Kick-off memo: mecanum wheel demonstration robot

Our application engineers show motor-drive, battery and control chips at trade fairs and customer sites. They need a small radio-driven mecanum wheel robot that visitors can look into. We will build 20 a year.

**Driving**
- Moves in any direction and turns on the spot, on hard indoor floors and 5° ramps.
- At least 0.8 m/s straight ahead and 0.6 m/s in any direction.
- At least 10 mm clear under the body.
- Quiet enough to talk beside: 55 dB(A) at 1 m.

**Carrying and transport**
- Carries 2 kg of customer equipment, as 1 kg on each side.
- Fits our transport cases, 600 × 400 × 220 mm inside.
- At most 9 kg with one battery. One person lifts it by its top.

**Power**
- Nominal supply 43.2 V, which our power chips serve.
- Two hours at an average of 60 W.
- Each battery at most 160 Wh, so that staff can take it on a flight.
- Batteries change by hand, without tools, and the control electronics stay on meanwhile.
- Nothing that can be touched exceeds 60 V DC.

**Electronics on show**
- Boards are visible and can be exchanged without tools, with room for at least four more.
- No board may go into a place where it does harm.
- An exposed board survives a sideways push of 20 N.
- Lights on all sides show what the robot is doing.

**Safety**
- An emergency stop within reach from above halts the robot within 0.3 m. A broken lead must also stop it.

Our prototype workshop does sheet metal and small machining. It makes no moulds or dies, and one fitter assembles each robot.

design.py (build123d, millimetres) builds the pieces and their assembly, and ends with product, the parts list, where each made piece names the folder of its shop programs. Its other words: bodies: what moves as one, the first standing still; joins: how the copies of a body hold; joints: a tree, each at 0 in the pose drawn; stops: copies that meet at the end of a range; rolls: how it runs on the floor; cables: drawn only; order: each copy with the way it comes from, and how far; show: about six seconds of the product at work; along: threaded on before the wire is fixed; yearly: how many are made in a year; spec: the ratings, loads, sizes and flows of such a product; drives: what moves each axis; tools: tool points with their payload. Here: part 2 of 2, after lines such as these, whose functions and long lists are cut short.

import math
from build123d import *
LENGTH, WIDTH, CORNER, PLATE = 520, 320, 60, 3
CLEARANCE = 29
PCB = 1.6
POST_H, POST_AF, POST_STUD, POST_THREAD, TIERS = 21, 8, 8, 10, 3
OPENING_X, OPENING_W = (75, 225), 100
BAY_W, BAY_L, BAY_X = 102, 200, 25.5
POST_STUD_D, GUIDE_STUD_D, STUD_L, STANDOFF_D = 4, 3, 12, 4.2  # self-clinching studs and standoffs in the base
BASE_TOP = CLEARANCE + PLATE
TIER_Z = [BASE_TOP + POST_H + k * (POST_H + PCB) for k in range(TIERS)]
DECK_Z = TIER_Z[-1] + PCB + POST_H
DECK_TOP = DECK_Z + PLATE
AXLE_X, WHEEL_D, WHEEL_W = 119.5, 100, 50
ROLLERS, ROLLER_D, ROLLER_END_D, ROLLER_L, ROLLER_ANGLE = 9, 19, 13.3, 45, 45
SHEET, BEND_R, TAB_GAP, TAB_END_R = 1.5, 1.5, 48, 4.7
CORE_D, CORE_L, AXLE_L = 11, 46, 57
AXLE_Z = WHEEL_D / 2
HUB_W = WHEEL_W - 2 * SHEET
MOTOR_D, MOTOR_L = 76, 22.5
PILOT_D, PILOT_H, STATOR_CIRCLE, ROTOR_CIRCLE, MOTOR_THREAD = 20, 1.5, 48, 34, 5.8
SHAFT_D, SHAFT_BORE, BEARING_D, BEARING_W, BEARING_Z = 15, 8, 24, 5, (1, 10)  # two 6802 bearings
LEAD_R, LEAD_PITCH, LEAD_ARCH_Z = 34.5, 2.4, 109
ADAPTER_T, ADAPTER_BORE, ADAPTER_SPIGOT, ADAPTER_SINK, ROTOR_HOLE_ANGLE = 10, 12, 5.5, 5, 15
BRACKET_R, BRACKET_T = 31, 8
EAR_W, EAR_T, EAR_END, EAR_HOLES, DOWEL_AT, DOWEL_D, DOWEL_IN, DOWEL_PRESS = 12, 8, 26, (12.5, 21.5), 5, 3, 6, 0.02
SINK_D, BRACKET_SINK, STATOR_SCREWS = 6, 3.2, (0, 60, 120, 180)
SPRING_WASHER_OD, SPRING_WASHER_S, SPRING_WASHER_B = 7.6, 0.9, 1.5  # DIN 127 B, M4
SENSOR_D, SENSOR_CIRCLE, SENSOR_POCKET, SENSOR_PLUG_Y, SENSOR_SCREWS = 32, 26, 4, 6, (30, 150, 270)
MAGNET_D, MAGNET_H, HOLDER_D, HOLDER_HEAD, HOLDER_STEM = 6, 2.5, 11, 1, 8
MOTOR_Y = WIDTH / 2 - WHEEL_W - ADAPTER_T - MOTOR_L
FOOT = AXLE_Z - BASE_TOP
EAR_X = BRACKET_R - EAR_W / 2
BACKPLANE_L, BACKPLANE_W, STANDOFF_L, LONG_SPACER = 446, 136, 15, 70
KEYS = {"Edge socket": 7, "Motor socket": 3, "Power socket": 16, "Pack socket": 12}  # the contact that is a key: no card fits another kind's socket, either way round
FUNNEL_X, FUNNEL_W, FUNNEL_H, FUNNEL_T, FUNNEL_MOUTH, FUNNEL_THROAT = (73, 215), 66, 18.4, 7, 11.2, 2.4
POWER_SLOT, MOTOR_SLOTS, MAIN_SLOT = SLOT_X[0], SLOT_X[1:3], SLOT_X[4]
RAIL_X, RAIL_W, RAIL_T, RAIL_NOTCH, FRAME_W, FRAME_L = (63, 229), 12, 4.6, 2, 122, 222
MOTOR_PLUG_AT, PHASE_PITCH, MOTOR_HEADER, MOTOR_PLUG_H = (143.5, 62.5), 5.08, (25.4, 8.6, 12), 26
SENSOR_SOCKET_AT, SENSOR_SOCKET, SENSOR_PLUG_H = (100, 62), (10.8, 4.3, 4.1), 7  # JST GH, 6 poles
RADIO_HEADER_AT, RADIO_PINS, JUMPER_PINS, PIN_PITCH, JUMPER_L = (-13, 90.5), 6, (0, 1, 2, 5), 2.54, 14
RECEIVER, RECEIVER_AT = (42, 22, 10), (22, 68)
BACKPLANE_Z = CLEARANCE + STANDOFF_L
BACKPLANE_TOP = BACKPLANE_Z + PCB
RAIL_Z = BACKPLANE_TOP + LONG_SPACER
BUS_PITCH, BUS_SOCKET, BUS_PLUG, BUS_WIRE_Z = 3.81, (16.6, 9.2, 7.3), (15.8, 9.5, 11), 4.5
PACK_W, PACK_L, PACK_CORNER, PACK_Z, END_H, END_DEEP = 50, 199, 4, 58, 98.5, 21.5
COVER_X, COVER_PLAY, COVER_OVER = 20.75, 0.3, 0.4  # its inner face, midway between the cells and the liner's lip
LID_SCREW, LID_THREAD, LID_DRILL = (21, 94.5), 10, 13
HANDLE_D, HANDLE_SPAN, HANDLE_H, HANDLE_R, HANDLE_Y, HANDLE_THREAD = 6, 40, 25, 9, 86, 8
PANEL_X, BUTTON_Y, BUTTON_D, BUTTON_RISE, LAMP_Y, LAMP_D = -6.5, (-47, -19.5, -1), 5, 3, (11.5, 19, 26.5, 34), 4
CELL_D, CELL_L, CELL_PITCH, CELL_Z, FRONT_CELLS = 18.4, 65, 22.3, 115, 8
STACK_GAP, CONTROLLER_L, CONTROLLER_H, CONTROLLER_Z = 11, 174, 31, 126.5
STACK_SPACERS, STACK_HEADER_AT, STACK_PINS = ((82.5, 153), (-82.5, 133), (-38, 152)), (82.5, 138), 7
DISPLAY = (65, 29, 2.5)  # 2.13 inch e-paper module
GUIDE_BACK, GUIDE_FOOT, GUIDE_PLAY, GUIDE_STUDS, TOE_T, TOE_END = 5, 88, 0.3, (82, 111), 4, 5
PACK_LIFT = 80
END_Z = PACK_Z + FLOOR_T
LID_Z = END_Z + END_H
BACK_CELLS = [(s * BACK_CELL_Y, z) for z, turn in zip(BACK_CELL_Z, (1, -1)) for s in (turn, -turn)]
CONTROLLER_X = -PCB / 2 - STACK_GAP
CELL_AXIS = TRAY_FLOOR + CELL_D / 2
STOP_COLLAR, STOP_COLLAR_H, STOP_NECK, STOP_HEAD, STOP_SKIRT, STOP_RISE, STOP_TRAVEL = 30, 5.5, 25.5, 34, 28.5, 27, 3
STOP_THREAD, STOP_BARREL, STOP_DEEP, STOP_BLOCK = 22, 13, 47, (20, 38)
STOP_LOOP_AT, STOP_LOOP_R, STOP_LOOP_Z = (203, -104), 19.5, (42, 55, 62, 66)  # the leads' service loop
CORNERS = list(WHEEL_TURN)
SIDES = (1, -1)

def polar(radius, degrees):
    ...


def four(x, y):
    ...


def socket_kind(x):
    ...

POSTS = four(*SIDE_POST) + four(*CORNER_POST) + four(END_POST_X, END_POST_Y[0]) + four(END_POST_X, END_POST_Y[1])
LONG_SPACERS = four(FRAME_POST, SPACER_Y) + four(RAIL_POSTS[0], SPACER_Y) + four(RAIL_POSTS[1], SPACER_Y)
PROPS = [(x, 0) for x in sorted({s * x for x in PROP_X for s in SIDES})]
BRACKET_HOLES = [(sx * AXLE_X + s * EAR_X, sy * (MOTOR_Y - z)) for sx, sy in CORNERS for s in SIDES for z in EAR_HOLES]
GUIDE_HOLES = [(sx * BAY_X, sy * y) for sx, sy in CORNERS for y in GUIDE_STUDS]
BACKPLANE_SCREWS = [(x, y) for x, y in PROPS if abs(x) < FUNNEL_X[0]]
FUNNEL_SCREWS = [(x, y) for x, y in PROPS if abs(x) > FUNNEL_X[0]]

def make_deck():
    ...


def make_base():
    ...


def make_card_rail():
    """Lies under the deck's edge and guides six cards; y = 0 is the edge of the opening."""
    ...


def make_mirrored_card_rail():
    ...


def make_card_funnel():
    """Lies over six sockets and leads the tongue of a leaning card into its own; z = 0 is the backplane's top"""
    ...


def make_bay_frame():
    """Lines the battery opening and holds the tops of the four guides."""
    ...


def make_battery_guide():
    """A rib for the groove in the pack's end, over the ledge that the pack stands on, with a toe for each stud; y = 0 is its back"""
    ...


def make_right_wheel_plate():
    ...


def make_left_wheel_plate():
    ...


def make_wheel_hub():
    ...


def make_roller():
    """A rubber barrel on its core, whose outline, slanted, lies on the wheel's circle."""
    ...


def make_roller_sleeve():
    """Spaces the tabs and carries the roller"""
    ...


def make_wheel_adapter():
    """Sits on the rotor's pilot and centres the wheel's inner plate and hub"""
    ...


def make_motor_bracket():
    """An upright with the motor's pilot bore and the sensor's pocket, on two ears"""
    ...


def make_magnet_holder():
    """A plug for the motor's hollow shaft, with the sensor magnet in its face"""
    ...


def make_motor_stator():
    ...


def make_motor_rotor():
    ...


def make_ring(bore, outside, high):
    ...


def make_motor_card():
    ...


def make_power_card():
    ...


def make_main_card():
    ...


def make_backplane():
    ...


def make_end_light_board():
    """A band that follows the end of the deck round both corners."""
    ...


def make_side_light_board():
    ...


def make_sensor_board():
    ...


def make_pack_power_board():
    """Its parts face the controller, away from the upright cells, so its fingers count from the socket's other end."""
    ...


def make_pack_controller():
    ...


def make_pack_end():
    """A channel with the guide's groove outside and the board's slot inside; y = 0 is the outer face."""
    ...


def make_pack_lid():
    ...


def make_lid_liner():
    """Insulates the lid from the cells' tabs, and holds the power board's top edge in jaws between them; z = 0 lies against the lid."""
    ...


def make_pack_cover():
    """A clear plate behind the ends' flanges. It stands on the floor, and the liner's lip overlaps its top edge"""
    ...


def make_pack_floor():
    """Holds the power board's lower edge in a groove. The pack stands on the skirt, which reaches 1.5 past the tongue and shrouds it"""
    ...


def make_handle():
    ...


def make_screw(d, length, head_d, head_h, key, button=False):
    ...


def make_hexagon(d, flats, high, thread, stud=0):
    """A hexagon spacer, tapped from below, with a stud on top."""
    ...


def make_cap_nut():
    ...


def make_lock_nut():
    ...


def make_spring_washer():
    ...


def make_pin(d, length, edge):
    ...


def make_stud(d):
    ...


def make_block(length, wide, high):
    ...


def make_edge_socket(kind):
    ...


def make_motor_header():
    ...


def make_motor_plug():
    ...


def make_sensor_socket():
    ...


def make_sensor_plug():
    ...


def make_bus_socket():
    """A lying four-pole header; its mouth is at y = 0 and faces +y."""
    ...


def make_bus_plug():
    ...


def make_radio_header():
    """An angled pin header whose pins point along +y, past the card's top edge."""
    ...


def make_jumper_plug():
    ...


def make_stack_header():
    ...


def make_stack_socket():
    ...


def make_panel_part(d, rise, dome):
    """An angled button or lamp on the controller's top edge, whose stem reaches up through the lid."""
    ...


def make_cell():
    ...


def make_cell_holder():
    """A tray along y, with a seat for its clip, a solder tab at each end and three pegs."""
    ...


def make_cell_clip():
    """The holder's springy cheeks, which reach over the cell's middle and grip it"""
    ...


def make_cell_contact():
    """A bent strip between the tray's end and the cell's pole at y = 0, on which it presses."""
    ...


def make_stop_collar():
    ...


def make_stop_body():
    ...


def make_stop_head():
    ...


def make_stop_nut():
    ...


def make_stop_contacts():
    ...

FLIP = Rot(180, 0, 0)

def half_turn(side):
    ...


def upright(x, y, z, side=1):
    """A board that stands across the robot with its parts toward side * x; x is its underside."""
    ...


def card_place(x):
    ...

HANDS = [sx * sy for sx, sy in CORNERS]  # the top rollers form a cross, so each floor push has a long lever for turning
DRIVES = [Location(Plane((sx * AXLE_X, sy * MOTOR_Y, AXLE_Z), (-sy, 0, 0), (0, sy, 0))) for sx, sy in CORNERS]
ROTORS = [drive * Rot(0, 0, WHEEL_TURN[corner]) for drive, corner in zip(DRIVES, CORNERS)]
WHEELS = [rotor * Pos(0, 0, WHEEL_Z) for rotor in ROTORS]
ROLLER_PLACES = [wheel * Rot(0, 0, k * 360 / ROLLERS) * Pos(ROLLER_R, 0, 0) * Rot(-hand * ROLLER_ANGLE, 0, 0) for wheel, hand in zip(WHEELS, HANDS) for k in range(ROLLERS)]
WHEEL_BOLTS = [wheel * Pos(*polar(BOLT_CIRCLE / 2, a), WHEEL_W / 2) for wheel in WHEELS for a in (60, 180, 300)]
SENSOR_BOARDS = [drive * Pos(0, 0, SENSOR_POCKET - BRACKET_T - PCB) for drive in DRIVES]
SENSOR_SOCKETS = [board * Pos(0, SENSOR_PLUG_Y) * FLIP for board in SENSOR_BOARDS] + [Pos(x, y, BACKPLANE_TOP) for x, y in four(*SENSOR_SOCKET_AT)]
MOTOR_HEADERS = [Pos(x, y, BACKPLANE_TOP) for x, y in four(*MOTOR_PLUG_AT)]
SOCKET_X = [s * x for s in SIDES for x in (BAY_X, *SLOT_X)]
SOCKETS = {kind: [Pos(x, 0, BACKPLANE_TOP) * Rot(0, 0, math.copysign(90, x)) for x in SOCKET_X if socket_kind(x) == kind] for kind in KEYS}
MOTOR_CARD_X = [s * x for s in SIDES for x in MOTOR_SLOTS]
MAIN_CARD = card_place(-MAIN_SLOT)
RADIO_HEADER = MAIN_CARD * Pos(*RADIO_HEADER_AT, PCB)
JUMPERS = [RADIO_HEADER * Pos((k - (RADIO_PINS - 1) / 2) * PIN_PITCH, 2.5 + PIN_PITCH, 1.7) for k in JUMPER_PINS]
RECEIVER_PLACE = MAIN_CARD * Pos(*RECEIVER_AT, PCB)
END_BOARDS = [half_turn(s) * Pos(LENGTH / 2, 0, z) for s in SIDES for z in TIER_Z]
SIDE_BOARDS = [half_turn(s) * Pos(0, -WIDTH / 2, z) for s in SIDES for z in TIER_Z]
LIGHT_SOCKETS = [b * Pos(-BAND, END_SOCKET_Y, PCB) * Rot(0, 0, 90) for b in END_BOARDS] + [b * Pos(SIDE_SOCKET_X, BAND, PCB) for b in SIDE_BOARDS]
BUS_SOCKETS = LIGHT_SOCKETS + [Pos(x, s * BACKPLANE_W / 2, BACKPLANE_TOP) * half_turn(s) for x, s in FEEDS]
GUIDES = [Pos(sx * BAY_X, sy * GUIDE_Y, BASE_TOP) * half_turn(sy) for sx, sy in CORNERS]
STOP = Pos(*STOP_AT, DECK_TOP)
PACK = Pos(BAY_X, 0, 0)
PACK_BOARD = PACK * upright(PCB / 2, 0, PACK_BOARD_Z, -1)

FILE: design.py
CONTROLLER = PACK * upright(CONTROLLER_X - PCB, 0, CONTROLLER_Z)
FRONT_CELL_Y = [(k - (FRONT_CELLS - 1) / 2) * CELL_PITCH for k in range(FRONT_CELLS)]
CELL_TURNS = [180 * (k % 2) for k in range(FRONT_CELLS)] + [-90, -90, 90, 90]  # plus and minus alternate along the string
TRAY_SEATS = [upright(PCB / 2, y, CELL_Z) for y in FRONT_CELL_Y] + [upright(-PCB / 2, y, z, -1) for y, z in BACK_CELLS]
TRAYS = [PACK * seat * Rot(0, 0, turn) for seat, turn in zip(TRAY_SEATS, CELL_TURNS)]

if __name__ == "__main__":
    m4x10, m3x8 = make_screw(4, 10, 7.6, 2.2, 2.5, True), make_screw(3, 8, 5.7, 1.65, 2, True)
    m4x12, m3x10_button, m3x25 = make_screw(4, 12, 7.6, 2.2, 2.5, True), make_screw(3, 10, 5.7, 1.65, 2, True), make_screw(3, 25, 5.7, 1.65, 2, True)
    m3x10, axle, m5x60, m2x5 = make_screw(3, 10, 5.5, 3, 2.5), make_screw(3, AXLE_L, 5.5, 3, 2.5), make_screw(5, 60, 8.5, 5, 4), make_screw(2, 5, 3.8, 2, 1.5)
    post, cap_nut, lock_nut = make_hexagon(4, POST_AF, POST_H, POST_THREAD, POST_STUD), make_cap_nut(), make_lock_nut()
    post_stud, guide_stud = make_stud(POST_STUD_D), make_stud(GUIDE_STUD_D)
    standoff, long_spacer, stack_spacer = make_ring(3, STANDOFF_D, STANDOFF_L), make_hexagon(3, 6, LONG_SPACER, POST_THREAD, 6), make_hexagon(3, 5.5, STACK_GAP, STACK_GAP)
    rail, mirrored_rail, funnel, guide = make_card_rail(), make_mirrored_card_rail(), make_card_funnel(), make_battery_guide()
    bracket, stator, rotor, adapter = make_motor_bracket(), make_motor_stator(), make_motor_rotor(), make_wheel_adapter()
    bearing, dowel, washer, spring_washer = make_ring(SHAFT_D, BEARING_D, BEARING_W), make_pin(DOWEL_D, 8, 0.3), make_ring(5.3, 10, 1), make_spring_washer()
    magnet_holder, magnet, sensor_board = make_magnet_holder(), make_pin(MAGNET_D, MAGNET_H, 0.15), make_sensor_board()
    right_plate, left_plate, hub = make_right_wheel_plate(), make_left_wheel_plate(), make_wheel_hub()
    roller, sleeve = make_roller(), make_roller_sleeve()
    edge_socket, motor_socket, power_socket, pack_socket = (make_edge_socket(kind) for kind in KEYS)
    motor_header, motor_plug = make_motor_header(), make_motor_plug()
    sensor_socket, sensor_plug, bus_socket, bus_plug, jumper = make_sensor_socket(), make_sensor_plug(), make_bus_socket(), make_bus_plug(), make_jumper_plug()
    motor_card, power_card, end_board, side_board = make_motor_card(), make_power_card(), make_end_light_board(), make_side_light_board()
    pack_end, handle, cell, tray, clip, contact = make_pack_end(), make_handle(), make_cell(), make_cell_holder(), make_cell_clip(), make_cell_contact()
    button, lamp = make_panel_part(BUTTON_D, BUTTON_RISE, 1.2), make_panel_part(LAMP_D, 0.3, 0.5)
    pack_cover = make_pack_cover()
    faces = (Pos(), FLIP)
    assembly = Compound(children=[
        Pos(0, 0, CLEARANCE) * make_base(),  # Base-1
        Pos(0, 0, DECK_Z) * make_deck(),  # Deck-1
        *[Pos(x, y, z) * post for z in (BASE_TOP, *(z + PCB for z in TIER_Z)) for x, y in POSTS],  # Post spacer
        *[Pos(x, y, CLEARANCE) * post_stud for x, y in POSTS],  # Post stud
        *[Pos(x, y, DECK_TOP) * cap_nut for x, y in POSTS],  # Cap nut
        *[drive * bracket for drive in DRIVES],  # Motor bracket
        *[drive * Pos(s * EAR_X, DOWEL_IN - FOOT, -DOWEL_AT) * Rot(90, 0, 0) * dowel for drive in DRIVES for s in SIDES],  # Bracket dowel
        *[Pos(x, y, CLEARANCE) * FLIP * spring_washer for x, y in BRACKET_HOLES],  # Spring lock washer
        *[Pos(x, y, CLEARANCE - SPRING_WASHER_S) * FLIP * m4x10 for x, y in BRACKET_HOLES],  # Bracket screw
        *[drive * stator for drive in DRIVES],  # Motor stator
        *[place * rotor for place in ROTORS],  # Motor rotor
        *[drive * Pos(0, 0, z) * bearing for drive in DRIVES for z in BEARING_Z],  # Motor bearing
        *[drive * Pos(*polar(STATOR_CIRCLE / 2, a), BRACKET_SINK - BRACKET_T) * FLIP * m3x10 for drive in DRIVES for a in STATOR_SCREWS],  # Stator screw
        *[place * magnet_holder for place in ROTORS],  # Magnet holder
        *[place * Pos(0, 0, -HOLDER_HEAD) * magnet for place in ROTORS],  # Encoder magnet
        *[place * sensor_board for place in SENSOR_BOARDS],  # Encoder board
        *[place * Pos(*polar(SENSOR_CIRCLE / 2, a)) * FLIP * m2x5 for place in SENSOR_BOARDS for a in SENSOR_SCREWS],  # Encoder screw
        *[place * Pos(0, 0, MOTOR_L) * adapter for place in ROTORS],  # Wheel adapter
        *[place * Pos(*polar(ROTOR_CIRCLE / 2, ROTOR_HOLE_ANGLE + 90 * k), MOTOR_L + ADAPTER_T - ADAPTER_SINK) * m3x10 for place in ROTORS for k in range(4)],  # Adapter screw
        *[wheel * face * Pos(0, 0, HUB_W / 2) * right_plate for wheel, hand in zip(WHEELS, HANDS) if hand > 0 for face in faces],  # Right wheel plate
        *[wheel * face * Pos(0, 0, HUB_W / 2) * left_plate for wheel, hand in zip(WHEELS, HANDS) if hand < 0 for face in faces],  # Left wheel plate
        *[wheel * Pos(0, 0, -HUB_W / 2) * hub for wheel in WHEELS],  # Wheel hub
        *[place * roller for place in ROLLER_PLACES],  # Roller
        *[place * sleeve for place in ROLLER_PLACES],  # Roller sleeve
        *[place * FLIP * Pos(0, 0, TAB_GAP / 2 + SHEET) * axle for place in ROLLER_PLACES],  # Roller axle
        *[place * Pos(0, 0, TAB_GAP / 2 + SHEET) * lock_nut for place in ROLLER_PLACES],  # Axle nut
        *[place * washer for place in WHEEL_BOLTS],  # Wheel washer
        *[place * Pos(0, 0, 1) * m5x60 for place in WHEEL_BOLTS],  # Wheel screw
        Pos(0, 0, BACKPLANE_Z) * make_backplane(),  # Backplane-1
        *[Pos(x, y, CLEARANCE) * standoff for x, y in LONG_SPACERS + PROPS],  # Backplane standoff
        *[Pos(x, y, BACKPLANE_TOP) * m3x8 for x, y in BACKPLANE_SCREWS],  # Backplane screw
        *[half_turn(s) * Pos(0, 0, BACKPLANE_TOP) * funnel for s in SIDES],  # Card funnel
        *[Pos(x, y, BACKPLANE_TOP + FUNNEL_H) * m3x25 for x, y in FUNNEL_SCREWS],  # Funnel screw
        *[Pos(x, y, RAIL_Z) * FLIP * long_spacer for x, y in LONG_SPACERS],  # Long spacer
        *[Pos(x, y, RAIL_Z + RAIL_T - 2) * m3x10_button for x, y in LONG_SPACERS],  # Rail screw
        *[half_turn(s) * Pos(0, OPENING_W / 2, RAIL_Z) * rail for s in SIDES],  # Card rail
        *[half_turn(s) * Pos(0, -OPENING_W / 2, RAIL_Z) * mirrored_rail for s in SIDES],  # Mirrored card rail
        Pos(0, 0, RAIL_Z) * make_bay_frame(),  # Bay frame-1
        *[place * guide for place in GUIDES],  # Battery guide
        *[Pos(x, y, CLEARANCE) * guide_stud for x, y in GUIDE_HOLES],  # Guide stud
        *[Pos(x, y, BASE_TOP + TOE_T) * lock_nut for x, y in GUIDE_HOLES],  # Guide nut
        *[place * edge_socket for place in SOCKETS["Edge socket"]],  # Edge socket
        *[place * motor_socket for place in SOCKETS["Motor socket"]],  # Motor socket
        *[place * power_socket for place in SOCKETS["Power socket"]],  # Power socket
        *[place * pack_socket for place in SOCKETS["Pack socket"]],  # Pack socket
        *[place * motor_header for place in MOTOR_HEADERS],  # Motor header
        *[place * motor_plug for place in MOTOR_HEADERS],  # Motor plug
        *[place * sensor_socket for place in SENSOR_SOCKETS],  # Encoder socket
        *[place * sensor_plug for place in SENSOR_SOCKETS],  # Encoder plug
        *[place * bus_socket for place in BUS_SOCKETS],  # Bus socket
        *[place * bus_plug for place in BUS_SOCKETS],  # Bus plug
        *[card_place(x) * motor_card for x in MOTOR_CARD_X],  # Motor card
        *[card_place(s * POWER_SLOT) * power_card for s in SIDES],  # Power card
        MAIN_CARD * make_main_card(),  # Main controller card-1
        RADIO_HEADER * make_radio_header(),  # Radio header-1
        *[place * jumper for place in JUMPERS],  # Jumper plug
        RECEIVER_PLACE * make_block(*RECEIVER),  # Radio receiver-1
        *[place * end_board for place in END_BOARDS],  # End light board
        *[place * side_board for place in SIDE_BOARDS],  # Side light board
        STOP * make_stop_collar(),  # Stop button collar-1
        STOP * make_stop_body(),  # Stop button body-1
        STOP * make_stop_head(),  # Stop button head-1
        STOP * Pos(0, 0, -PLATE) * make_stop_nut(),  # Stop button nut-1
        STOP * make_stop_contacts(),  # Stop button contacts-1
        PACK_BOARD * make_pack_power_board(),  # Pack power board-1
        CONTROLLER * make_pack_controller(),  # Pack controller board-1
        *[place * tray for place in TRAYS],  # Cell holder
        *[place * Pos(0, 0, CELL_AXIS) * clip for place in TRAYS],  # Cell clip
        *[place * half_turn(s) * Pos(0, CELL_L / 2) * contact for place in TRAYS for s in SIDES],  # Cell contact
        *[place * Pos(0, -CELL_L / 2, CELL_AXIS) * Rot(-90, 0, 0) * cell for place in TRAYS],  # Battery cell
        PACK * upright(-PCB / 2, *STACK_HEADER_AT, -1) * make_stack_socket(),  # Stack socket-1
        PACK * upright(CONTROLLER_X, *STACK_HEADER_AT) * make_stack_header(),  # Stack header-1
        *[PACK * upright(CONTROLLER_X, y, z) * stack_spacer for y, z in STACK_SPACERS],  # Stack spacer
        *[PACK * upright(CONTROLLER_X - PCB, y, z, -1) * m3x8 for y, z in STACK_SPACERS],  # Stack screw
        *[CONTROLLER * Pos(y, CONTROLLER_H, PCB) * button for y in BUTTON_Y],  # Pack button
        *[CONTROLLER * Pos(y, CONTROLLER_H, PCB) * lamp for y in LAMP_Y],  # Pack lamp
        CONTROLLER * Pos(0, CONTROLLER_H / 2) * FLIP * make_block(*DISPLAY),  # Pack display-1
        *[PACK * half_turn(s) * Pos(0, PACK_L / 2, END_Z) * pack_end for s in SIDES],  # Pack end
        PACK * Pos(0, 0, PACK_Z) * make_pack_floor(),  # Pack floor-1
        *[PACK * upright(s * COVER_X, 0, END_Z, s) * pack_cover for s in SIDES],  # Pack cover
        PACK * Pos(0, 0, LID_Z) * make_lid_liner(),  # Lid liner-1
        PACK * Pos(0, 0, LID_Z) * make_pack_lid(),  # Pack lid-1
        *[PACK * Pos(x, y, LID_Z + SHEET) * m4x10 for x, y in four(*LID_SCREW)],  # Lid screw
        *[PACK * Pos(x, y, PACK_Z) * FLIP * m4x12 for x, y in four(*LID_SCREW)],  # Floor screw
        *[PACK * Pos(0, s * HANDLE_Y, LID_Z + SHEET) * handle for s in SIDES],  # Handle
        *[PACK * Pos(x, y, LID_Z) * FLIP * m3x8 for x, y in four(HANDLE_SPAN / 2, HANDLE_Y)],  # Handle screw
    ])


# ---------------------------------------------------------------- the product

def at(place, x=0, y=0, z=0):
    return [round(v, 3) for v in (place * Pos(x, y, z)).position]


def way(place, x=0, y=0, z=1):
    return [round(v, 5) for v in (place * Pos(x, y, z)).position - place.position]


def copies(name, count, group=0):
    """The names of one group of so many copies."""
    return [f"{name}-{group * count + k + 1}" for k in range(count)]


def put(names, direction=None, travel=20):
    step = {"put": [names] if isinstance(names, str) else names}
    return step | {"from": direction, "travel": travel} if direction else step


def made(folder, material, finish):
    return {"folder": folder, "material": material, "finish": finish}


def bought(name, material, finish, grams, *threads):
    return {"bought": name, "material": material, "finish": finish, "grams": grams} | ({"threads": list(threads)} if threads else {})


def thread(d, z0, z1, xy=(0, 0), male=False):
    return {"male": male, "d": d, "pitch": {3: 0.5, 4: 0.7, 22: 1.5}[d], "from": [*xy, z0], "to": [*xy, z1]}


def lead(d, colour, *stations):
    """A lead on the chassis that passes each (point, direction)."""
    return {"d": d, "finish": f"{colour} plastic", "through": [["chassis", [round(v, 3) for v in p], [round(v, 4) for v in Vector(*w).normalized()]] for p, w in stations]}


def cable(d, colour, start, first, points, end, last):
    """A lead that leaves start along first, passes the points and arrives at end along last."""
    line = [start, *points, end]
    return lead(d, colour, *zip(line, [first, *(Vector(*b) - Vector(*a) for a, b in zip(line, line[2:])), last]))


TEAL, BLUE, GREEN = "#0a8794 paint", "#16245e plastic", "#3f8f55 plastic"
MOTOR = "brushless outer-rotor gimbal motor 76 x 22.5, 24 slots, 22 poles, hollow shaft on two 6802 ball bearings, 48 V, 0.6 N m rated, 1.5 N m peak"
WHEEL = "mecanum wheel 100 x 50, aluminium, nine rubber rollers on ball bearings, six M5 holes on 47.5, 15 kg, in a set of two left and two right"
SEMS = "button head screw ISO 7380 M4x10 with a captive spring lock washer DIN 127 B (SEMS)"
STOP_BUTTON = "emergency stop button 22 mm, 34 mm head, twist release, 2 NC"
CELL_HOLDER = "surface-mount battery holder 1 x 18650 with a retaining clip and spring contacts, 77 x 20.6, 86 over the tabs (Keystone 1042)"
ABOVE, BELOW = [0, 0, 1], [0, 0, -1]
WHEEL_NAMES = [f"{'front' if sx > 0 else 'rear'} {'left' if sy > 0 else 'right'} wheel" for sx, sy in CORNERS]
WHEEL_PLATES = [copies("Right wheel plate" if hand > 0 else "Left wheel plate", 2, HANDS[:k].count(hand)) for k, hand in enumerate(HANDS)]
LIGHT_BOARDS = copies("End light board", 2 * TIERS) + copies("Side light board", 2 * TIERS)
SOCKET_NAMES = {x: name for kind, places in SOCKETS.items() for x, name in zip((x for x in SOCKET_X if socket_kind(x) == kind), copies(kind, len(places)))}
CARDS = dict(zip(copies("Motor card", 4), MOTOR_CARD_X)) | {"Power card-1": POWER_SLOT, "Power card-2": -POWER_SLOT, "Main controller card-1": -MAIN_SLOT}

pieces = {
    "Base": made("base", "aluminium 5052-H32", TEAL),
    "Deck": made("deck", "aluminium 5052-H32", TEAL),
    "Motor bracket": made("motor_bracket", "aluminium 6061-T6", "black anodised aluminium"),
    "Wheel adapter": made("wheel_adapter", "aluminium 6061-T6", "black anodised aluminium"),
    "Magnet holder": made("magnet_holder", "aluminium 6061-T6", "aluminium"),
    "Card rail": made("card_rail", "PETG", "black plastic"),
    "Mirrored card rail": made("mirrored_card_rail", "PETG", "black plastic"),
    "Card funnel": made("card_funnel", "PETG", "black plastic"),
    "Bay frame": made("bay_frame", "PETG", "black plastic"),
    "Battery guide": made("battery_guide", "PETG", "black plastic"),
    "Pack end": made("pack_end", "aluminium 6061-T6", "aluminium"),
    "Pack lid": made("pack_lid", "aluminium 5052-H32", "aluminium"),
    "Lid liner": made("lid_liner", "PETG", "black plastic"),
    "Pack floor": made("pack_floor", "PETG", "black plastic"),
    "Pack cover": made("pack_cover", "PC", "clear plastic"),
    "Handle": made("handle", "stainless steel 304", "stainless steel"),
    "Backplane": made("backplane", "FR4", BLUE),
    "Motor card": made("motor_card", "FR4", BLUE),
    "Power card": made("power_card", "FR4", BLUE),
    "Main controller card": made("main_card", "FR4", BLUE),
    "End light board": made("end_light_board", "FR4", BLUE),
    "Side light board": made("side_light_board", "FR4", BLUE),
    "Encoder board": made("encoder_board", "FR4", BLUE),
    "Pack power board": made("pack_power_board", "FR4", BLUE),
    "Pack controller board": made("pack_controller", "FR4", BLUE),
    "Lid screw": {"bought": "ISO7380 M4x10", "finish": "stainless steel"},
    "Floor screw": {"bought": "ISO7380 M4x12", "finish": "stainless steel"},
    "Rail screw": {"bought": "ISO7380 M3x10"},
    "Funnel screw": {"bought": "ISO7380 M3x25"},
    **{name: {"bought": "ISO7380 M3x8"} for name in ("Handle screw", "Backplane screw", "Stack screw")},
    **{name: {"bought": "ISO4762 M3x10"} for name in ("Stator screw", "Adapter screw")},
    "Encoder screw": {"bought": "ISO4762 M2x5"},
    "Wheel screw": {"bought": "ISO4762 M5x60", "finish": "stainless steel"},
    "Wheel washer": {"bought": "ISO7089 M5", "finish": "stainless steel"},
    "Bracket dowel": {"bought": "ISO2338 3x8"},
    "Post stud": {"bought": "STUD M4x12"},
    "Guide stud": {"bought": "STUD M3x12"},
    "Guide nut": {"bought": "ISO10511 M3"},
    "Backplane standoff": {"bought": "STANDOFF M3x15"},
    "Bracket screw": bought(SEMS, "steel", "zinc steel", 1.4, thread(4, 0, -10, male=True)),
    "Spring lock washer": bought(SEMS, "zinc steel", "zinc steel", 0.186),
    "Encoder magnet": bought("diametrically magnetised disc magnet 6 x 2.5", "neodymium", "nickel", 0.5),
    **{name: bought(WHEEL, "aluminium", "aluminium", 21) for name in ("Right wheel plate", "Left wheel plate")},
    "Wheel hub": bought(WHEEL, "PA6", "#d8d6d2 plastic", 114),
    "Roller": bought(WHEEL, "rubber", "black rubber", 14),
    "Roller sleeve": bought(WHEEL, "aluminium", "aluminium", 1.6),
    "Roller axle": bought(WHEEL, "stainless steel", "stainless steel", 3.6, thread(3, 18 - AXLE_L, -AXLE_L, male=True)),
    "Axle nut": bought(WHEEL, "stainless steel", "stainless steel", 0.5, thread(3, 0, 4)),
    "Post spacer": bought("male-female hexagon standoff M4 x 21 + 8, 8 across flats, nylon", "PA6", "black plastic", 1.3,
                          thread(4, 0, POST_THREAD), thread(4, POST_H, POST_H + POST_STUD, male=True)),
    "Cap nut": bought("nylon dome nut M4", "PA6", "#d5dde3 plastic", 0.25, thread(4, 0, 6)),
    "Long spacer": bought("male-female hexagon standoff M3 x 70 + 6, 6 across flats, nylon", "PA6", "black plastic", 2.5,
                          thread(3, 0, POST_THREAD), thread(3, LONG_SPACER, LONG_SPACER + 6, male=True)),
    "Stack spacer": bought("surface-mount threaded spacer M3 x 11, tinned steel", "steel", "zinc steel", 1.5, thread(3, 0, STACK_GAP)),
    "Motor stator": bought(MOTOR, "steel", "#1d1d1f paint", 165, *(thread(3, 0, MOTOR_THREAD, polar(STATOR_CIRCLE / 2, 60 * k)) for k in range(6))),
    "Motor rotor": bought(MOTOR, "steel", "#2a2a2c paint", 105, *(thread(3, MOTOR_L, MOTOR_L - 6, polar(ROTOR_CIRCLE / 2, ROTOR_HOLE_ANGLE + 90 * k)) for k in range(4))),
    "Motor bearing": bought(MOTOR, "steel", "steel", 7),
    **{kind: bought(f"card edge connector 2 x 20, 2.54 mm pitch, keyed at contact {key}, spring clip contacts 3 A", "PBT-GF30", "black plastic", 7) for kind, key in KEYS.items()},
    "Motor header": bought("pluggable terminal header 3 poles, 5.08 mm, upright, with flanges, 12 A", "PA6", GREEN, 3),
    "Motor plug": bought("pluggable terminal plug 3 poles, 5.08 mm, with flanges, 12 A", "PA6", GREEN, 6),
    "Encoder socket": bought("JST GH header 6 poles, 1.25 mm, upright", "PA6", "white plastic", 0.3),
    "Encoder plug": bought("JST GH plug 6 poles, 1.25 mm", "PA6", "white plastic", 0.2),
    "Bus socket": bought("pluggable terminal header 4 poles, 3.81 mm, lying, 8 A", "PA6", GREEN, 1.3),
    "Bus plug": bought("pluggable terminal plug 4 poles, 3.81 mm, 8 A", "PA6", GREEN, 3),
    "Radio header": bought("right-angle pin strip, 6 poles, 2.54 mm pitch", "PA6", "black plastic", 0.5),
    "Jumper plug": bought("crimp socket in a single housing, 2.54 mm", "PA6", "black plastic", 0.2),
    "Radio receiver": bought("2.4 GHz radio control receiver 5 V 0.2 W, serial output, two wire aerials", "ABS", "black plastic", 12),
    "Stop button collar": bought(STOP_BUTTON, "PA6", "#e3c32a plastic", 1),
    "Stop button body": bought(STOP_BUTTON, "PA6", "black plastic", 13, thread(STOP_THREAD, -STOP_BARREL, -0.5, male=True)),
    "Stop button head": bought(STOP_BUTTON, "PA6", "#d8303a plastic", 9),
    "Stop button nut": bought(STOP_BUTTON, "PA6", "black plastic", 4, thread(STOP_THREAD, -6, 0)),
    "Stop button contacts": bought(STOP_BUTTON, "PA6", "black plastic", 28),
    "Battery cell": bought("lithium-ion cell 18650, 3.6 V 3 Ah", "steel", "#c277b4 plastic", 46),
    "Cell holder": bought(CELL_HOLDER, "PA6", "black plastic", 5),
    "Cell clip": bought(CELL_HOLDER, "PA6", "black plastic", 0.5) | {"flexible": True},
    "Cell contact": bought(CELL_HOLDER, "spring steel", "nickel", 0.4) | {"flexible": True},
    "Stack socket": bought("surface-mount pin header, female 2x7, 2.54 mm pitch, 8.5 mm high", "PA6", "black plastic", 1),
    "Stack header": bought("pin header 2x7, 2.54 mm pitch, straight", "PA6", "black plastic", 0.8),
    "Pack button": bought("angled tact switch with 5 mm round cap, 12 V 50 mA", "PA6", "#8d8d8f plastic", 0.6),
    "Pack lamp": bought("angled LED indicator with 4 mm light pipe, 2 V 2 mA", "PC", "#77787a plastic", 0.4),
    "Pack display": bought("e-paper display module 2.13 inch, 3.3 V, SPI", "glass", "#e6e6e0 plastic", 9),
}

# Studs and standoffs are pressed into the base first: they locate the posts, guides and backplane, which then go on from above
clinched = copies("Post stud", len(POSTS)) + copies("Guide stud", len(GUIDE_HOLES)) + copies("Backplane standoff", len(LONG_SPACERS + PROPS))
bodies, joints = {"chassis": ["Base-1"]}, []
joins, order = [[part, "Base-1", "press"] for part in clinched], [put("Base-1"), put(clinched, BELOW)]

# Drives, built aside and screwed to the base from below. Stator, adapter, encoder and wheel screws are set with medium thread lock.
for k, (name, drive) in enumerate(zip(WHEEL_NAMES, DRIVES)):
    n, out, back = k + 1, way(drive), way(drive, z=-1)
    bodies[name] = [f"{piece}-{n}" for piece in ("Motor rotor", "Magnet holder", "Encoder magnet", "Wheel adapter", "Wheel hub")] + WHEEL_PLATES[k] + [
        c for piece, count in (("Adapter screw", 4), ("Wheel screw", 3), ("Wheel washer", 3), ("Roller sleeve", ROLLERS), ("Roller axle", ROLLERS), ("Axle nut", ROLLERS))
        for c in copies(piece, count, k)]
    joints.append({"name": name, "type": "hinge", "on": "chassis", "moves": name, "at": at(WHEELS[k]), "axis": [0, 1, 0]})
    joins += [[f"Magnet holder-{n}", f"Motor rotor-{n}", "glue"], [f"Encoder magnet-{n}", f"Magnet holder-{n}", "glue"], [f"Encoder socket-{n}", f"Encoder board-{n}", "solder"]]
    joins += [[pin, f"Motor bracket-{n}", "press"] for pin in copies("Bracket dowel", 2, k)]
    order += [
        {"group": f"encoder {n}", "steps": [put(f"Encoder board-{n}"), put(f"Encoder socket-{n}", back)]},
        {"group": f"drive {n}", "steps": [
            put(f"Motor bracket-{n}"), put(copies("Bracket dowel", 2, k), BELOW),
            put([f"Motor stator-{n}", f"Motor rotor-{n}", *copies("Motor bearing", 2, k)], out), put(copies("Stator screw", 4, k), back, 35),
            put(f"Magnet holder-{n}", back, 40), put(f"Encoder magnet-{n}", back, 35), put(f"@encoder {n}", back, 35), put(copies("Encoder screw", 3, k), back, 35),
            put(f"Wheel adapter-{n}", out), put(copies("Adapter screw", 4, k), out, 25)]},
        put(f"@drive {n}", ABOVE, 40)]
order.append(put(copies("Bracket screw", len(BRACKET_HOLES)) + copies("Spring lock washer", len(BRACKET_HOLES)), BELOW))

# Backplane, battery guides and card rails
on_backplane = list(SOCKET_NAMES.values()) + copies("Motor header", 4) + copies("Encoder socket", 4, 1) + copies("Bus socket", len(BUS_SOCKETS))[len(LIGHT_SOCKETS):]
joins += [[socket, "Backplane-1", "solder"] for socket in on_backplane]
order += [
    {"group": "backplane", "steps": [put("Backplane-1"), put(on_backplane, ABOVE)]},
    {"put": ["@backplane"], "path": [[0, 0, 60]]},  # the motors' plugs lie aside on their leads meanwhile
    put(copies("Backplane screw", len(BACKPLANE_SCREWS)), ABOVE), put(copies("Card funnel", 2), ABOVE), put(copies("Funnel screw", len(FUNNEL_SCREWS)), ABOVE, 30),
    put(copies("Long spacer", len(LONG_SPACERS)), ABOVE, 60), put(copies("Motor plug", 4) + copies("Encoder plug", 4, 1), ABOVE, 15),
    *(put(f"Encoder plug-{k + 1}", way(drive, z=-1), 10) for k, drive in enumerate(DRIVES)),
    put(copies("Battery guide", 4), ABOVE, 100), put(copies("Guide nut", len(GUIDE_HOLES)), ABOVE)]
order += [put(f"Bus plug-{k + 1}", way(place, 0, 1, 0), 12) for k, place in enumerate(BUS_SOCKETS[:-1]) if k >= len(LIGHT_SOCKETS)]
order += [put(["Bay frame-1", *copies("Card rail", 2), *copies("Mirrored card rail", 2)], ABOVE), put(copies("Rail screw", len(LONG_SPACERS)), ABOVE)]
joins += [[f"{kind} plug-{k + 1}", f"{kind} {socket}-{k + 1}", "press"]
          for kind, socket, count in (("Motor", "header", 4), ("Encoder", "socket", 8), ("Bus", "socket", len(BUS_SOCKETS))) for k in range(count)]

# Wheels: each comes assembled, goes on the adapter's spigot and is screwed to it
for k, (name, drive) in enumerate(zip(WHEEL_NAMES, DRIVES)):
    for j in range(k * ROLLERS, (k + 1) * ROLLERS):
        bodies[f"roller {j + 1}"] = [f"Roller-{j + 1}"]
        joints.append({"name": f"roller {j + 1}", "type": "hinge", "on": name, "moves": f"roller {j + 1}", "at": at(ROLLER_PLACES[j]), "axis": way(ROLLER_PLACES[j])})
    wheel = [*WHEEL_PLATES[k], f"Wheel hub-{k + 1}", *(c for piece in ("Roller", "Roller sleeve", "Roller axle", "Axle nut") for c in copies(piece, ROLLERS, k))]
    order += [put(wheel, way(drive), 65), put(copies("Wheel washer", 3, k), way(drive)), put(copies("Wheel screw", 3, k), way(drive), 65)]

# Posts, tier by tier with the light boards
order.append(put(copies("Post spacer", len(POSTS)), ABOVE, 100))
for tier in range(TIERS):
    for k in range(tier, len(LIGHT_BOARDS), TIERS):
        joins.append([f"Bus socket-{k + 1}", LIGHT_BOARDS[k], "solder"])
        order += [{"group": f"light {k + 1}", "steps": [put(LIGHT_BOARDS[k]), put(f"Bus socket-{k + 1}", ABOVE), put(f"Bus plug-{k + 1}", way(BUS_SOCKETS[k], 0, 1, 0))]},
                  put(f"@light {k + 1}", ABOVE, 80)]
    order.append(put(copies("Post spacer", len(POSTS), tier + 1), ABOVE, 80))

# Deck with the stop button, then the cards. The button is wired to its plug aside; the leads let the deck stand beside the robot while that is plugged in or pulled
bodies["stop button"] = ["Stop button head-1"]
joints.append({"name": "stop button", "type": "slide", "on": "chassis", "moves": "stop button", "at": at(STOP, z=STOP_RISE), "axis": BELOW, "range": [0, STOP_TRAVEL]})
joins += [[card, SOCKET_NAMES[x], "clamp"] for card, x in CARDS.items()]
joins += [["Radio header-1", "Main controller card-1", "solder"], ["Radio receiver-1", "Main controller card-1", "glue"]]  # the receiver sits on adhesive foam tape
joins += [[plug, "Radio header-1", "press"] for plug in copies("Jumper plug", len(JUMPERS))]  # held by their contact springs
order += [
    {"group": "deck", "steps": [put("Deck-1"), put(["Stop button collar-1", "Stop button body-1", "Stop button head-1"], ABOVE), put("Stop button nut-1", BELOW), put("Stop button contacts-1", BELOW)]},
    put(f"Bus plug-{len(BUS_SOCKETS)}", way(BUS_SOCKETS[-1], 0, 1, 0), 12), put("@deck", ABOVE, 70), put(copies("Cap nut", len(POSTS)), ABOVE),
    {"group": "main controller", "steps": [put("Main controller card-1"), put(["Radio header-1", "Radio receiver-1"], [-1, 0, 0]), *(put(plug, ABOVE) for plug in copies("Jumper plug", len(JUMPERS)))]},
    put(copies("Motor card", 4) + copies("Power card", 2), ABOVE, 100), put("@main controller", ABOVE, 100)]

panel = copies("Pack button", len(BUTTON_Y)) + copies("Pack lamp", len(LAMP_Y))
joins += [[part, "Pack controller board-1", "solder"] for part in (*panel, "Stack header-1", "Pack display-1")]
joins += [[part, "Pack power board-1", "solder"] for part in ("Stack socket-1", *copies("Stack spacer", len(STACK_SPACERS)))]
steps = [put("Pack power board-1"), put(["Stack socket-1", *copies("Stack spacer", len(STACK_SPACERS))], [-1, 0, 0])]
for k, place in enumerate(TRAYS):
    joins += [[f"Cell holder-{k + 1}", "Pack power board-1", "solder"], [f"Battery cell-{k + 1}", f"Cell clip-{k + 1}", "clamp"]]
    steps.append(put([f"Cell holder-{k + 1}", f"Cell clip-{k + 1}", *copies("Cell contact", 2, k)], way(place), 25))
steps += [put("@pack controller", [-1, 0, 0], 25), put(copies("Stack screw", len(STACK_SPACERS)), [-1, 0, 0]), *(put(f"Battery cell-{k + 1}", way(place), 30) for k, place in enumerate(TRAYS)),
          put("Pack end-1", [0, 1, 0], 25), put("Pack end-2", [0, -1, 0], 25), put("Pack floor-1", BELOW), put(copies("Floor screw", 4), BELOW),
          put(copies("Pack cover", 2), ABOVE, 110), put("Lid liner-1", ABOVE), put("@pack lid", ABOVE), put(copies("Lid screw", 4), ABOVE, 30)]
order += [
    {"group": "pack controller", "steps": [put("Pack controller board-1"), put([*panel, "Stack header-1"], [1, 0, 0]), put("Pack display-1", [-1, 0, 0])]},
    {"group": "pack lid", "steps": [put("Pack lid-1"), put(copies("Handle", 2), ABOVE), put(copies("Handle screw", 4), BELOW)]},
    {"group": "battery pack", "steps": steps}, put("@battery pack", ABOVE, 120)]
bodies["battery pack"] = ["Pack power board-1", "Pack controller board-1", "Stack socket-1", "Stack header-1", "Pack display-1", "Pack floor-1", "Lid liner-1", "Pack lid-1", *panel] + [
    c for piece, count in (("Cell holder", len(TRAYS)), ("Cell clip", len(TRAYS)), ("Cell contact", 2 * len(TRAYS)), ("Battery cell", len(TRAYS)), ("Stack spacer", len(STACK_SPACERS)), ("Stack screw", len(STACK_SPACERS)), ("Pack end", 2), ("Pack cover", 2),
                           ("Lid screw", 4), ("Floor screw", 4), ("Handle", 2), ("Handle screw", 4)) for c in copies(piece, count)]

joints.append({"name": "battery lift", "type": "slide", "on": "chassis", "moves": "battery pack", "at": at(PACK, z=PACK_Z), "axis": ABOVE, "range": [0, PACK_LIFT], "comes_out": True})

#   VBAT   43.2 V (50.4 V full), 3 Ah, 5 A: twelve cells in series, through the pack's fuse, current sensors and switches, its tongue and
#          the backplane to the power card beside its bay. There it passes a fuse and an ideal diode, so no current runs into a pack or an empty bay.
#          The pack's output switches draw their gate current through its shortest finger, so the tongue is dead unless the pack is home.
#          The pack's first button starts its controller, which wakes the cell monitor, pre-charges the robot through 22 ohms and closes the switches.
#   VM     43 V, 4 A: from the switch on the power cards over a plane of the backplane to the four motor cards.
#          From 54.5 V a chopper on each power card puts 24 ohms across it: 124 W on either card alone, against 119 W at peak torque and top speed.
#   +5V    3 A from either power card's converter: main controller card, radio receiver, the motor cards' logic while VM is off, and the twelve light boards
#          (168 lamps, dimmed to 2 A in all). The converters can't sink current and each bears the whole load, so they share the rail.
#   +12V   0.1 A on each motor card, from VM, for its gate drivers, its relay and its own 5 V.  +3V3: a regulator on each board.
# Loads and inputs
#   Each wheel motor (1.2 A rated, 3 A peak a phase): three half bridges and a relay on its motor card, backplane, green motor plug, three black leads.
#   Each encoder board: SPI and 3.3 V from its motor card, backplane, a six-core lead with a GH plug at both ends.
#   Stop button: four leads to a bus plug. Each NC contact carries 5 V to a channel of its own, so a broken or grounded lead is a stop.
#          RUN1 holds the power cards' VM switches on. RUN2 holds the motor cards' gate drivers on and their relays in. A relay that drops parts the
#          motor from its bridge and shorts the windings, which stops the robot from 1 m/s in about 0.15 m; it also drops when VM fails.
#          The logic stays on: the cards report both channels and VM over CAN, and the main controller waits for them to agree and for a new start.
#   Light boards: +5V, ground and CAN from four bus plugs on the backplane, chained from tier to tier.
#   CAN ends in 120 ohms at each end of the backplane; cards, packs and light boards are stubs.
#   Radio receiver: four jumpers to the main controller card, which also carries the gyro. There are no friction brakes and no fans; no lead crosses a joint.
cables = []
BUS_COLOURS = ("red", "black", "yellow", "green")
for k, (sx, sy) in enumerate(CORNERS):
    for j in (-1, 0, 1):  # the phase leads arch up under the rail, about 90 long
        root, flank, top = AXLE_X - j * LEAD_PITCH, MOTOR_PLUG_AT[0] + 4 + j * LEAD_PITCH, LEAD_ARCH_Z + j * LEAD_PITCH
        cables.append(lead(1.5, "black", ((sx * root, sy * MOTOR_Y, AXLE_Z + LEAD_R), (0, -sy, 0)), ((sx * root, sy * (MOTOR_Y - 9), AXLE_Z + LEAD_R + 9), ABOVE),
                           ((sx * (root + flank) / 2, sy * (MOTOR_PLUG_AT[1] + 3), top), (sx, 0, 0)), ((sx * flank, sy * MOTOR_PLUG_AT[1], LEAD_ARCH_Z - 14), BELOW),
                           (at(MOTOR_HEADERS[k], sx * j * PHASE_PITCH, 0, MOTOR_PLUG_H - 3), BELOW)))
    start, end = at(SENSOR_SOCKETS[k], z=SENSOR_PLUG_H), at(SENSOR_SOCKETS[k + 4], z=SENSOR_PLUG_H)  # the encoder's lead stands in a loop, about 90 long
    y = start[1] - sy * 8
    cables.append(lead(2, "grey", (start, (0, -sy, 0)), ((start[0], y, start[2] + 8), ABOVE), ((start[0], y, 80), ABOVE), (((start[0] + end[0]) / 2, (y + end[1]) / 2, 90), (-sx, 0, 0)),
                       ((end[0], end[1], 80), BELOW), (end, BELOW)))


def terminal(k, pole, rise=0):
    return at(BUS_SOCKETS[k], (pole - 1.5) * BUS_PITCH, BUS_PLUG[1] - 2, BUS_WIRE_Z + rise)


for stack in range(4):
    first, feed = stack * TIERS, len(LIGHT_SOCKETS) + stack
    out, into = way(BUS_SOCKETS[first], 0, 1, 0), way(BUS_SOCKETS[first], 0, -1, 0)
    for pole, colour in enumerate(BUS_COLOURS):
        x = (pole - 1.5) * BUS_PITCH
        if stack < 2:
            points = [at(BUS_SOCKETS[feed], x + 3, 21, 9 + pole), at(BUS_SOCKETS[first], x + 5, 22, 5 + pole)]
        else:
            points = [at(BUS_SOCKETS[feed], x - 6, 27, 3 + pole), at(BUS_SOCKETS[feed], x / 2 - 2, 41, 8 + 1.5 * pole), at(BUS_SOCKETS[first], x + 7, 19, 3 + 1.5 * pole)]
        cables.append(cable(1.2, colour, terminal(feed, pole), way(BUS_SOCKETS[feed], 0, 1, 0), points, terminal(first, pole, -1), into))
        for k in range(first, first + TIERS - 1):
            cables.append(cable(1.2, colour, terminal(k, pole, 1), out, [at(BUS_SOCKETS[k], x, 19, BUS_WIRE_Z + (POST_H + PCB) / 2)], terminal(k + 1, pole, -1), into))
for pole, (sx, sy) in enumerate(((-1, 1), (-1, -1), (1, -1), (1, 1))):  # the stop button's leads lie under it in a loop, about 270 long
    radius, end = STOP_LOOP_R - 1.5 * (3 - pole), at(STOP, sx * STOP_BLOCK[0] / 4, sy * (STOP_BLOCK[1] / 2 - 5), 3 - STOP_DEEP)
    heights = [z for a, b in zip(STOP_LOOP_Z, STOP_LOOP_Z[1:]) for z in (a, (a + b) / 2)] + [STOP_LOOP_Z[-1]]
    turns = [(at(Pos(*STOP_LOOP_AT, z), *polar(radius, 180 + 90 * k)), (*polar(1, 270 + 90 * k), 0.15)) for k, z in enumerate(heights)]
    cables.append(lead(1.2, "red", (terminal(len(BUS_SOCKETS) - 1, pole), (0, -1, 0)), *turns, (end, ABOVE)))
for k, (place, colour) in enumerate(zip(JUMPERS, ("yellow", "blue", "black", "green"))):
    start, end = at(place, y=JUMPER_L), at(RECEIVER_PLACE, -18.5 + k, RECEIVER[1] / 2, 2 + 2 * k)
    cables.append(cable(1.2, colour, start, ABOVE, [((start[0] + end[0]) / 2, (start[1] + end[1]) / 2, 164 + k), (end[0], end[1], 152)], end, BELOW))
# The receiver's two aerials stand out of the opening and hang over the deck
cables.append(cable(0.9, "black", at(RECEIVER_PLACE, 17, RECEIVER[1] / 2, 3), ABOVE, [(-190, -42, 150), (-188, -58, 157), (-180, -84, 156), (-165, -108, 145)], (-151, -119, 130), (0.6, -0.3, -0.75)))
cables.append(cable(0.9, "grey", at(RECEIVER_PLACE, 19, RECEIVER[1] / 2, 7), ABOVE, [(-193, -46, 151), (-189, -60, 160), (-177, -76, 158)], (-158, -83, 141), (0.7, -0.1, -0.7)))

product = {
    "name": "Mecanum wheel mobile robot demo platform",
    "yearly": 20,
    "pieces": pieces,
    "bodies": bodies,
    "joins": joins,
    "joints": joints,
    "stops": [{"joint": "battery lift", "at": 0, "between": ["Pack floor-1", "Battery guide-1"]},
              {"joint": "stop button", "at": STOP_TRAVEL, "between": ["Stop button head-1", "Stop button body-1"]}],
    "drives": [{"joint": name, "by": [f"Motor stator-{k + 1}", f"Motor rotor-{k + 1}"], "rated": 0.6, "peak": 1.5, "speed": 1140} for k, name in enumerate(WHEEL_NAMES)],
    # An added computer and camera, 2 kg in all, sit on both sides of the battery opening: centred mass loads the four wheels alike
    "tools": [{"on": "Deck-1", "at": [0, s * (BAY_L + WIDTH) / 4, DECK_TOP], "payload_kg": 1} for s in SIDES],
    "rolls": {"along": [1, 0, 0], "wheels": [[name, *copies("Roller", ROLLERS, k)] for k, name in enumerate(WHEEL_NAMES)]},
    "cables": cables,
    "order": order,
    "show": [{"light": True, "seconds": 0.5}, {"move": {"roll": 400}, "seconds": 2}, {"move": {"roll": 0}, "seconds": 1.5},
             {"move": {"stop button": STOP_TRAVEL}, "seconds": 0.4}, {"move": {"battery lift": PACK_LIFT}, "seconds": 1}, {"move": {"battery lift": 0, "stop button": 0}, "seconds": 1}],
    "spec": {"grams": 7500, "size": [LENGTH, WIDTH + 12, LID_Z + SHEET + HANDLE_H], "volts": 43.2, "watts": 60, "run_hours": 2},
}
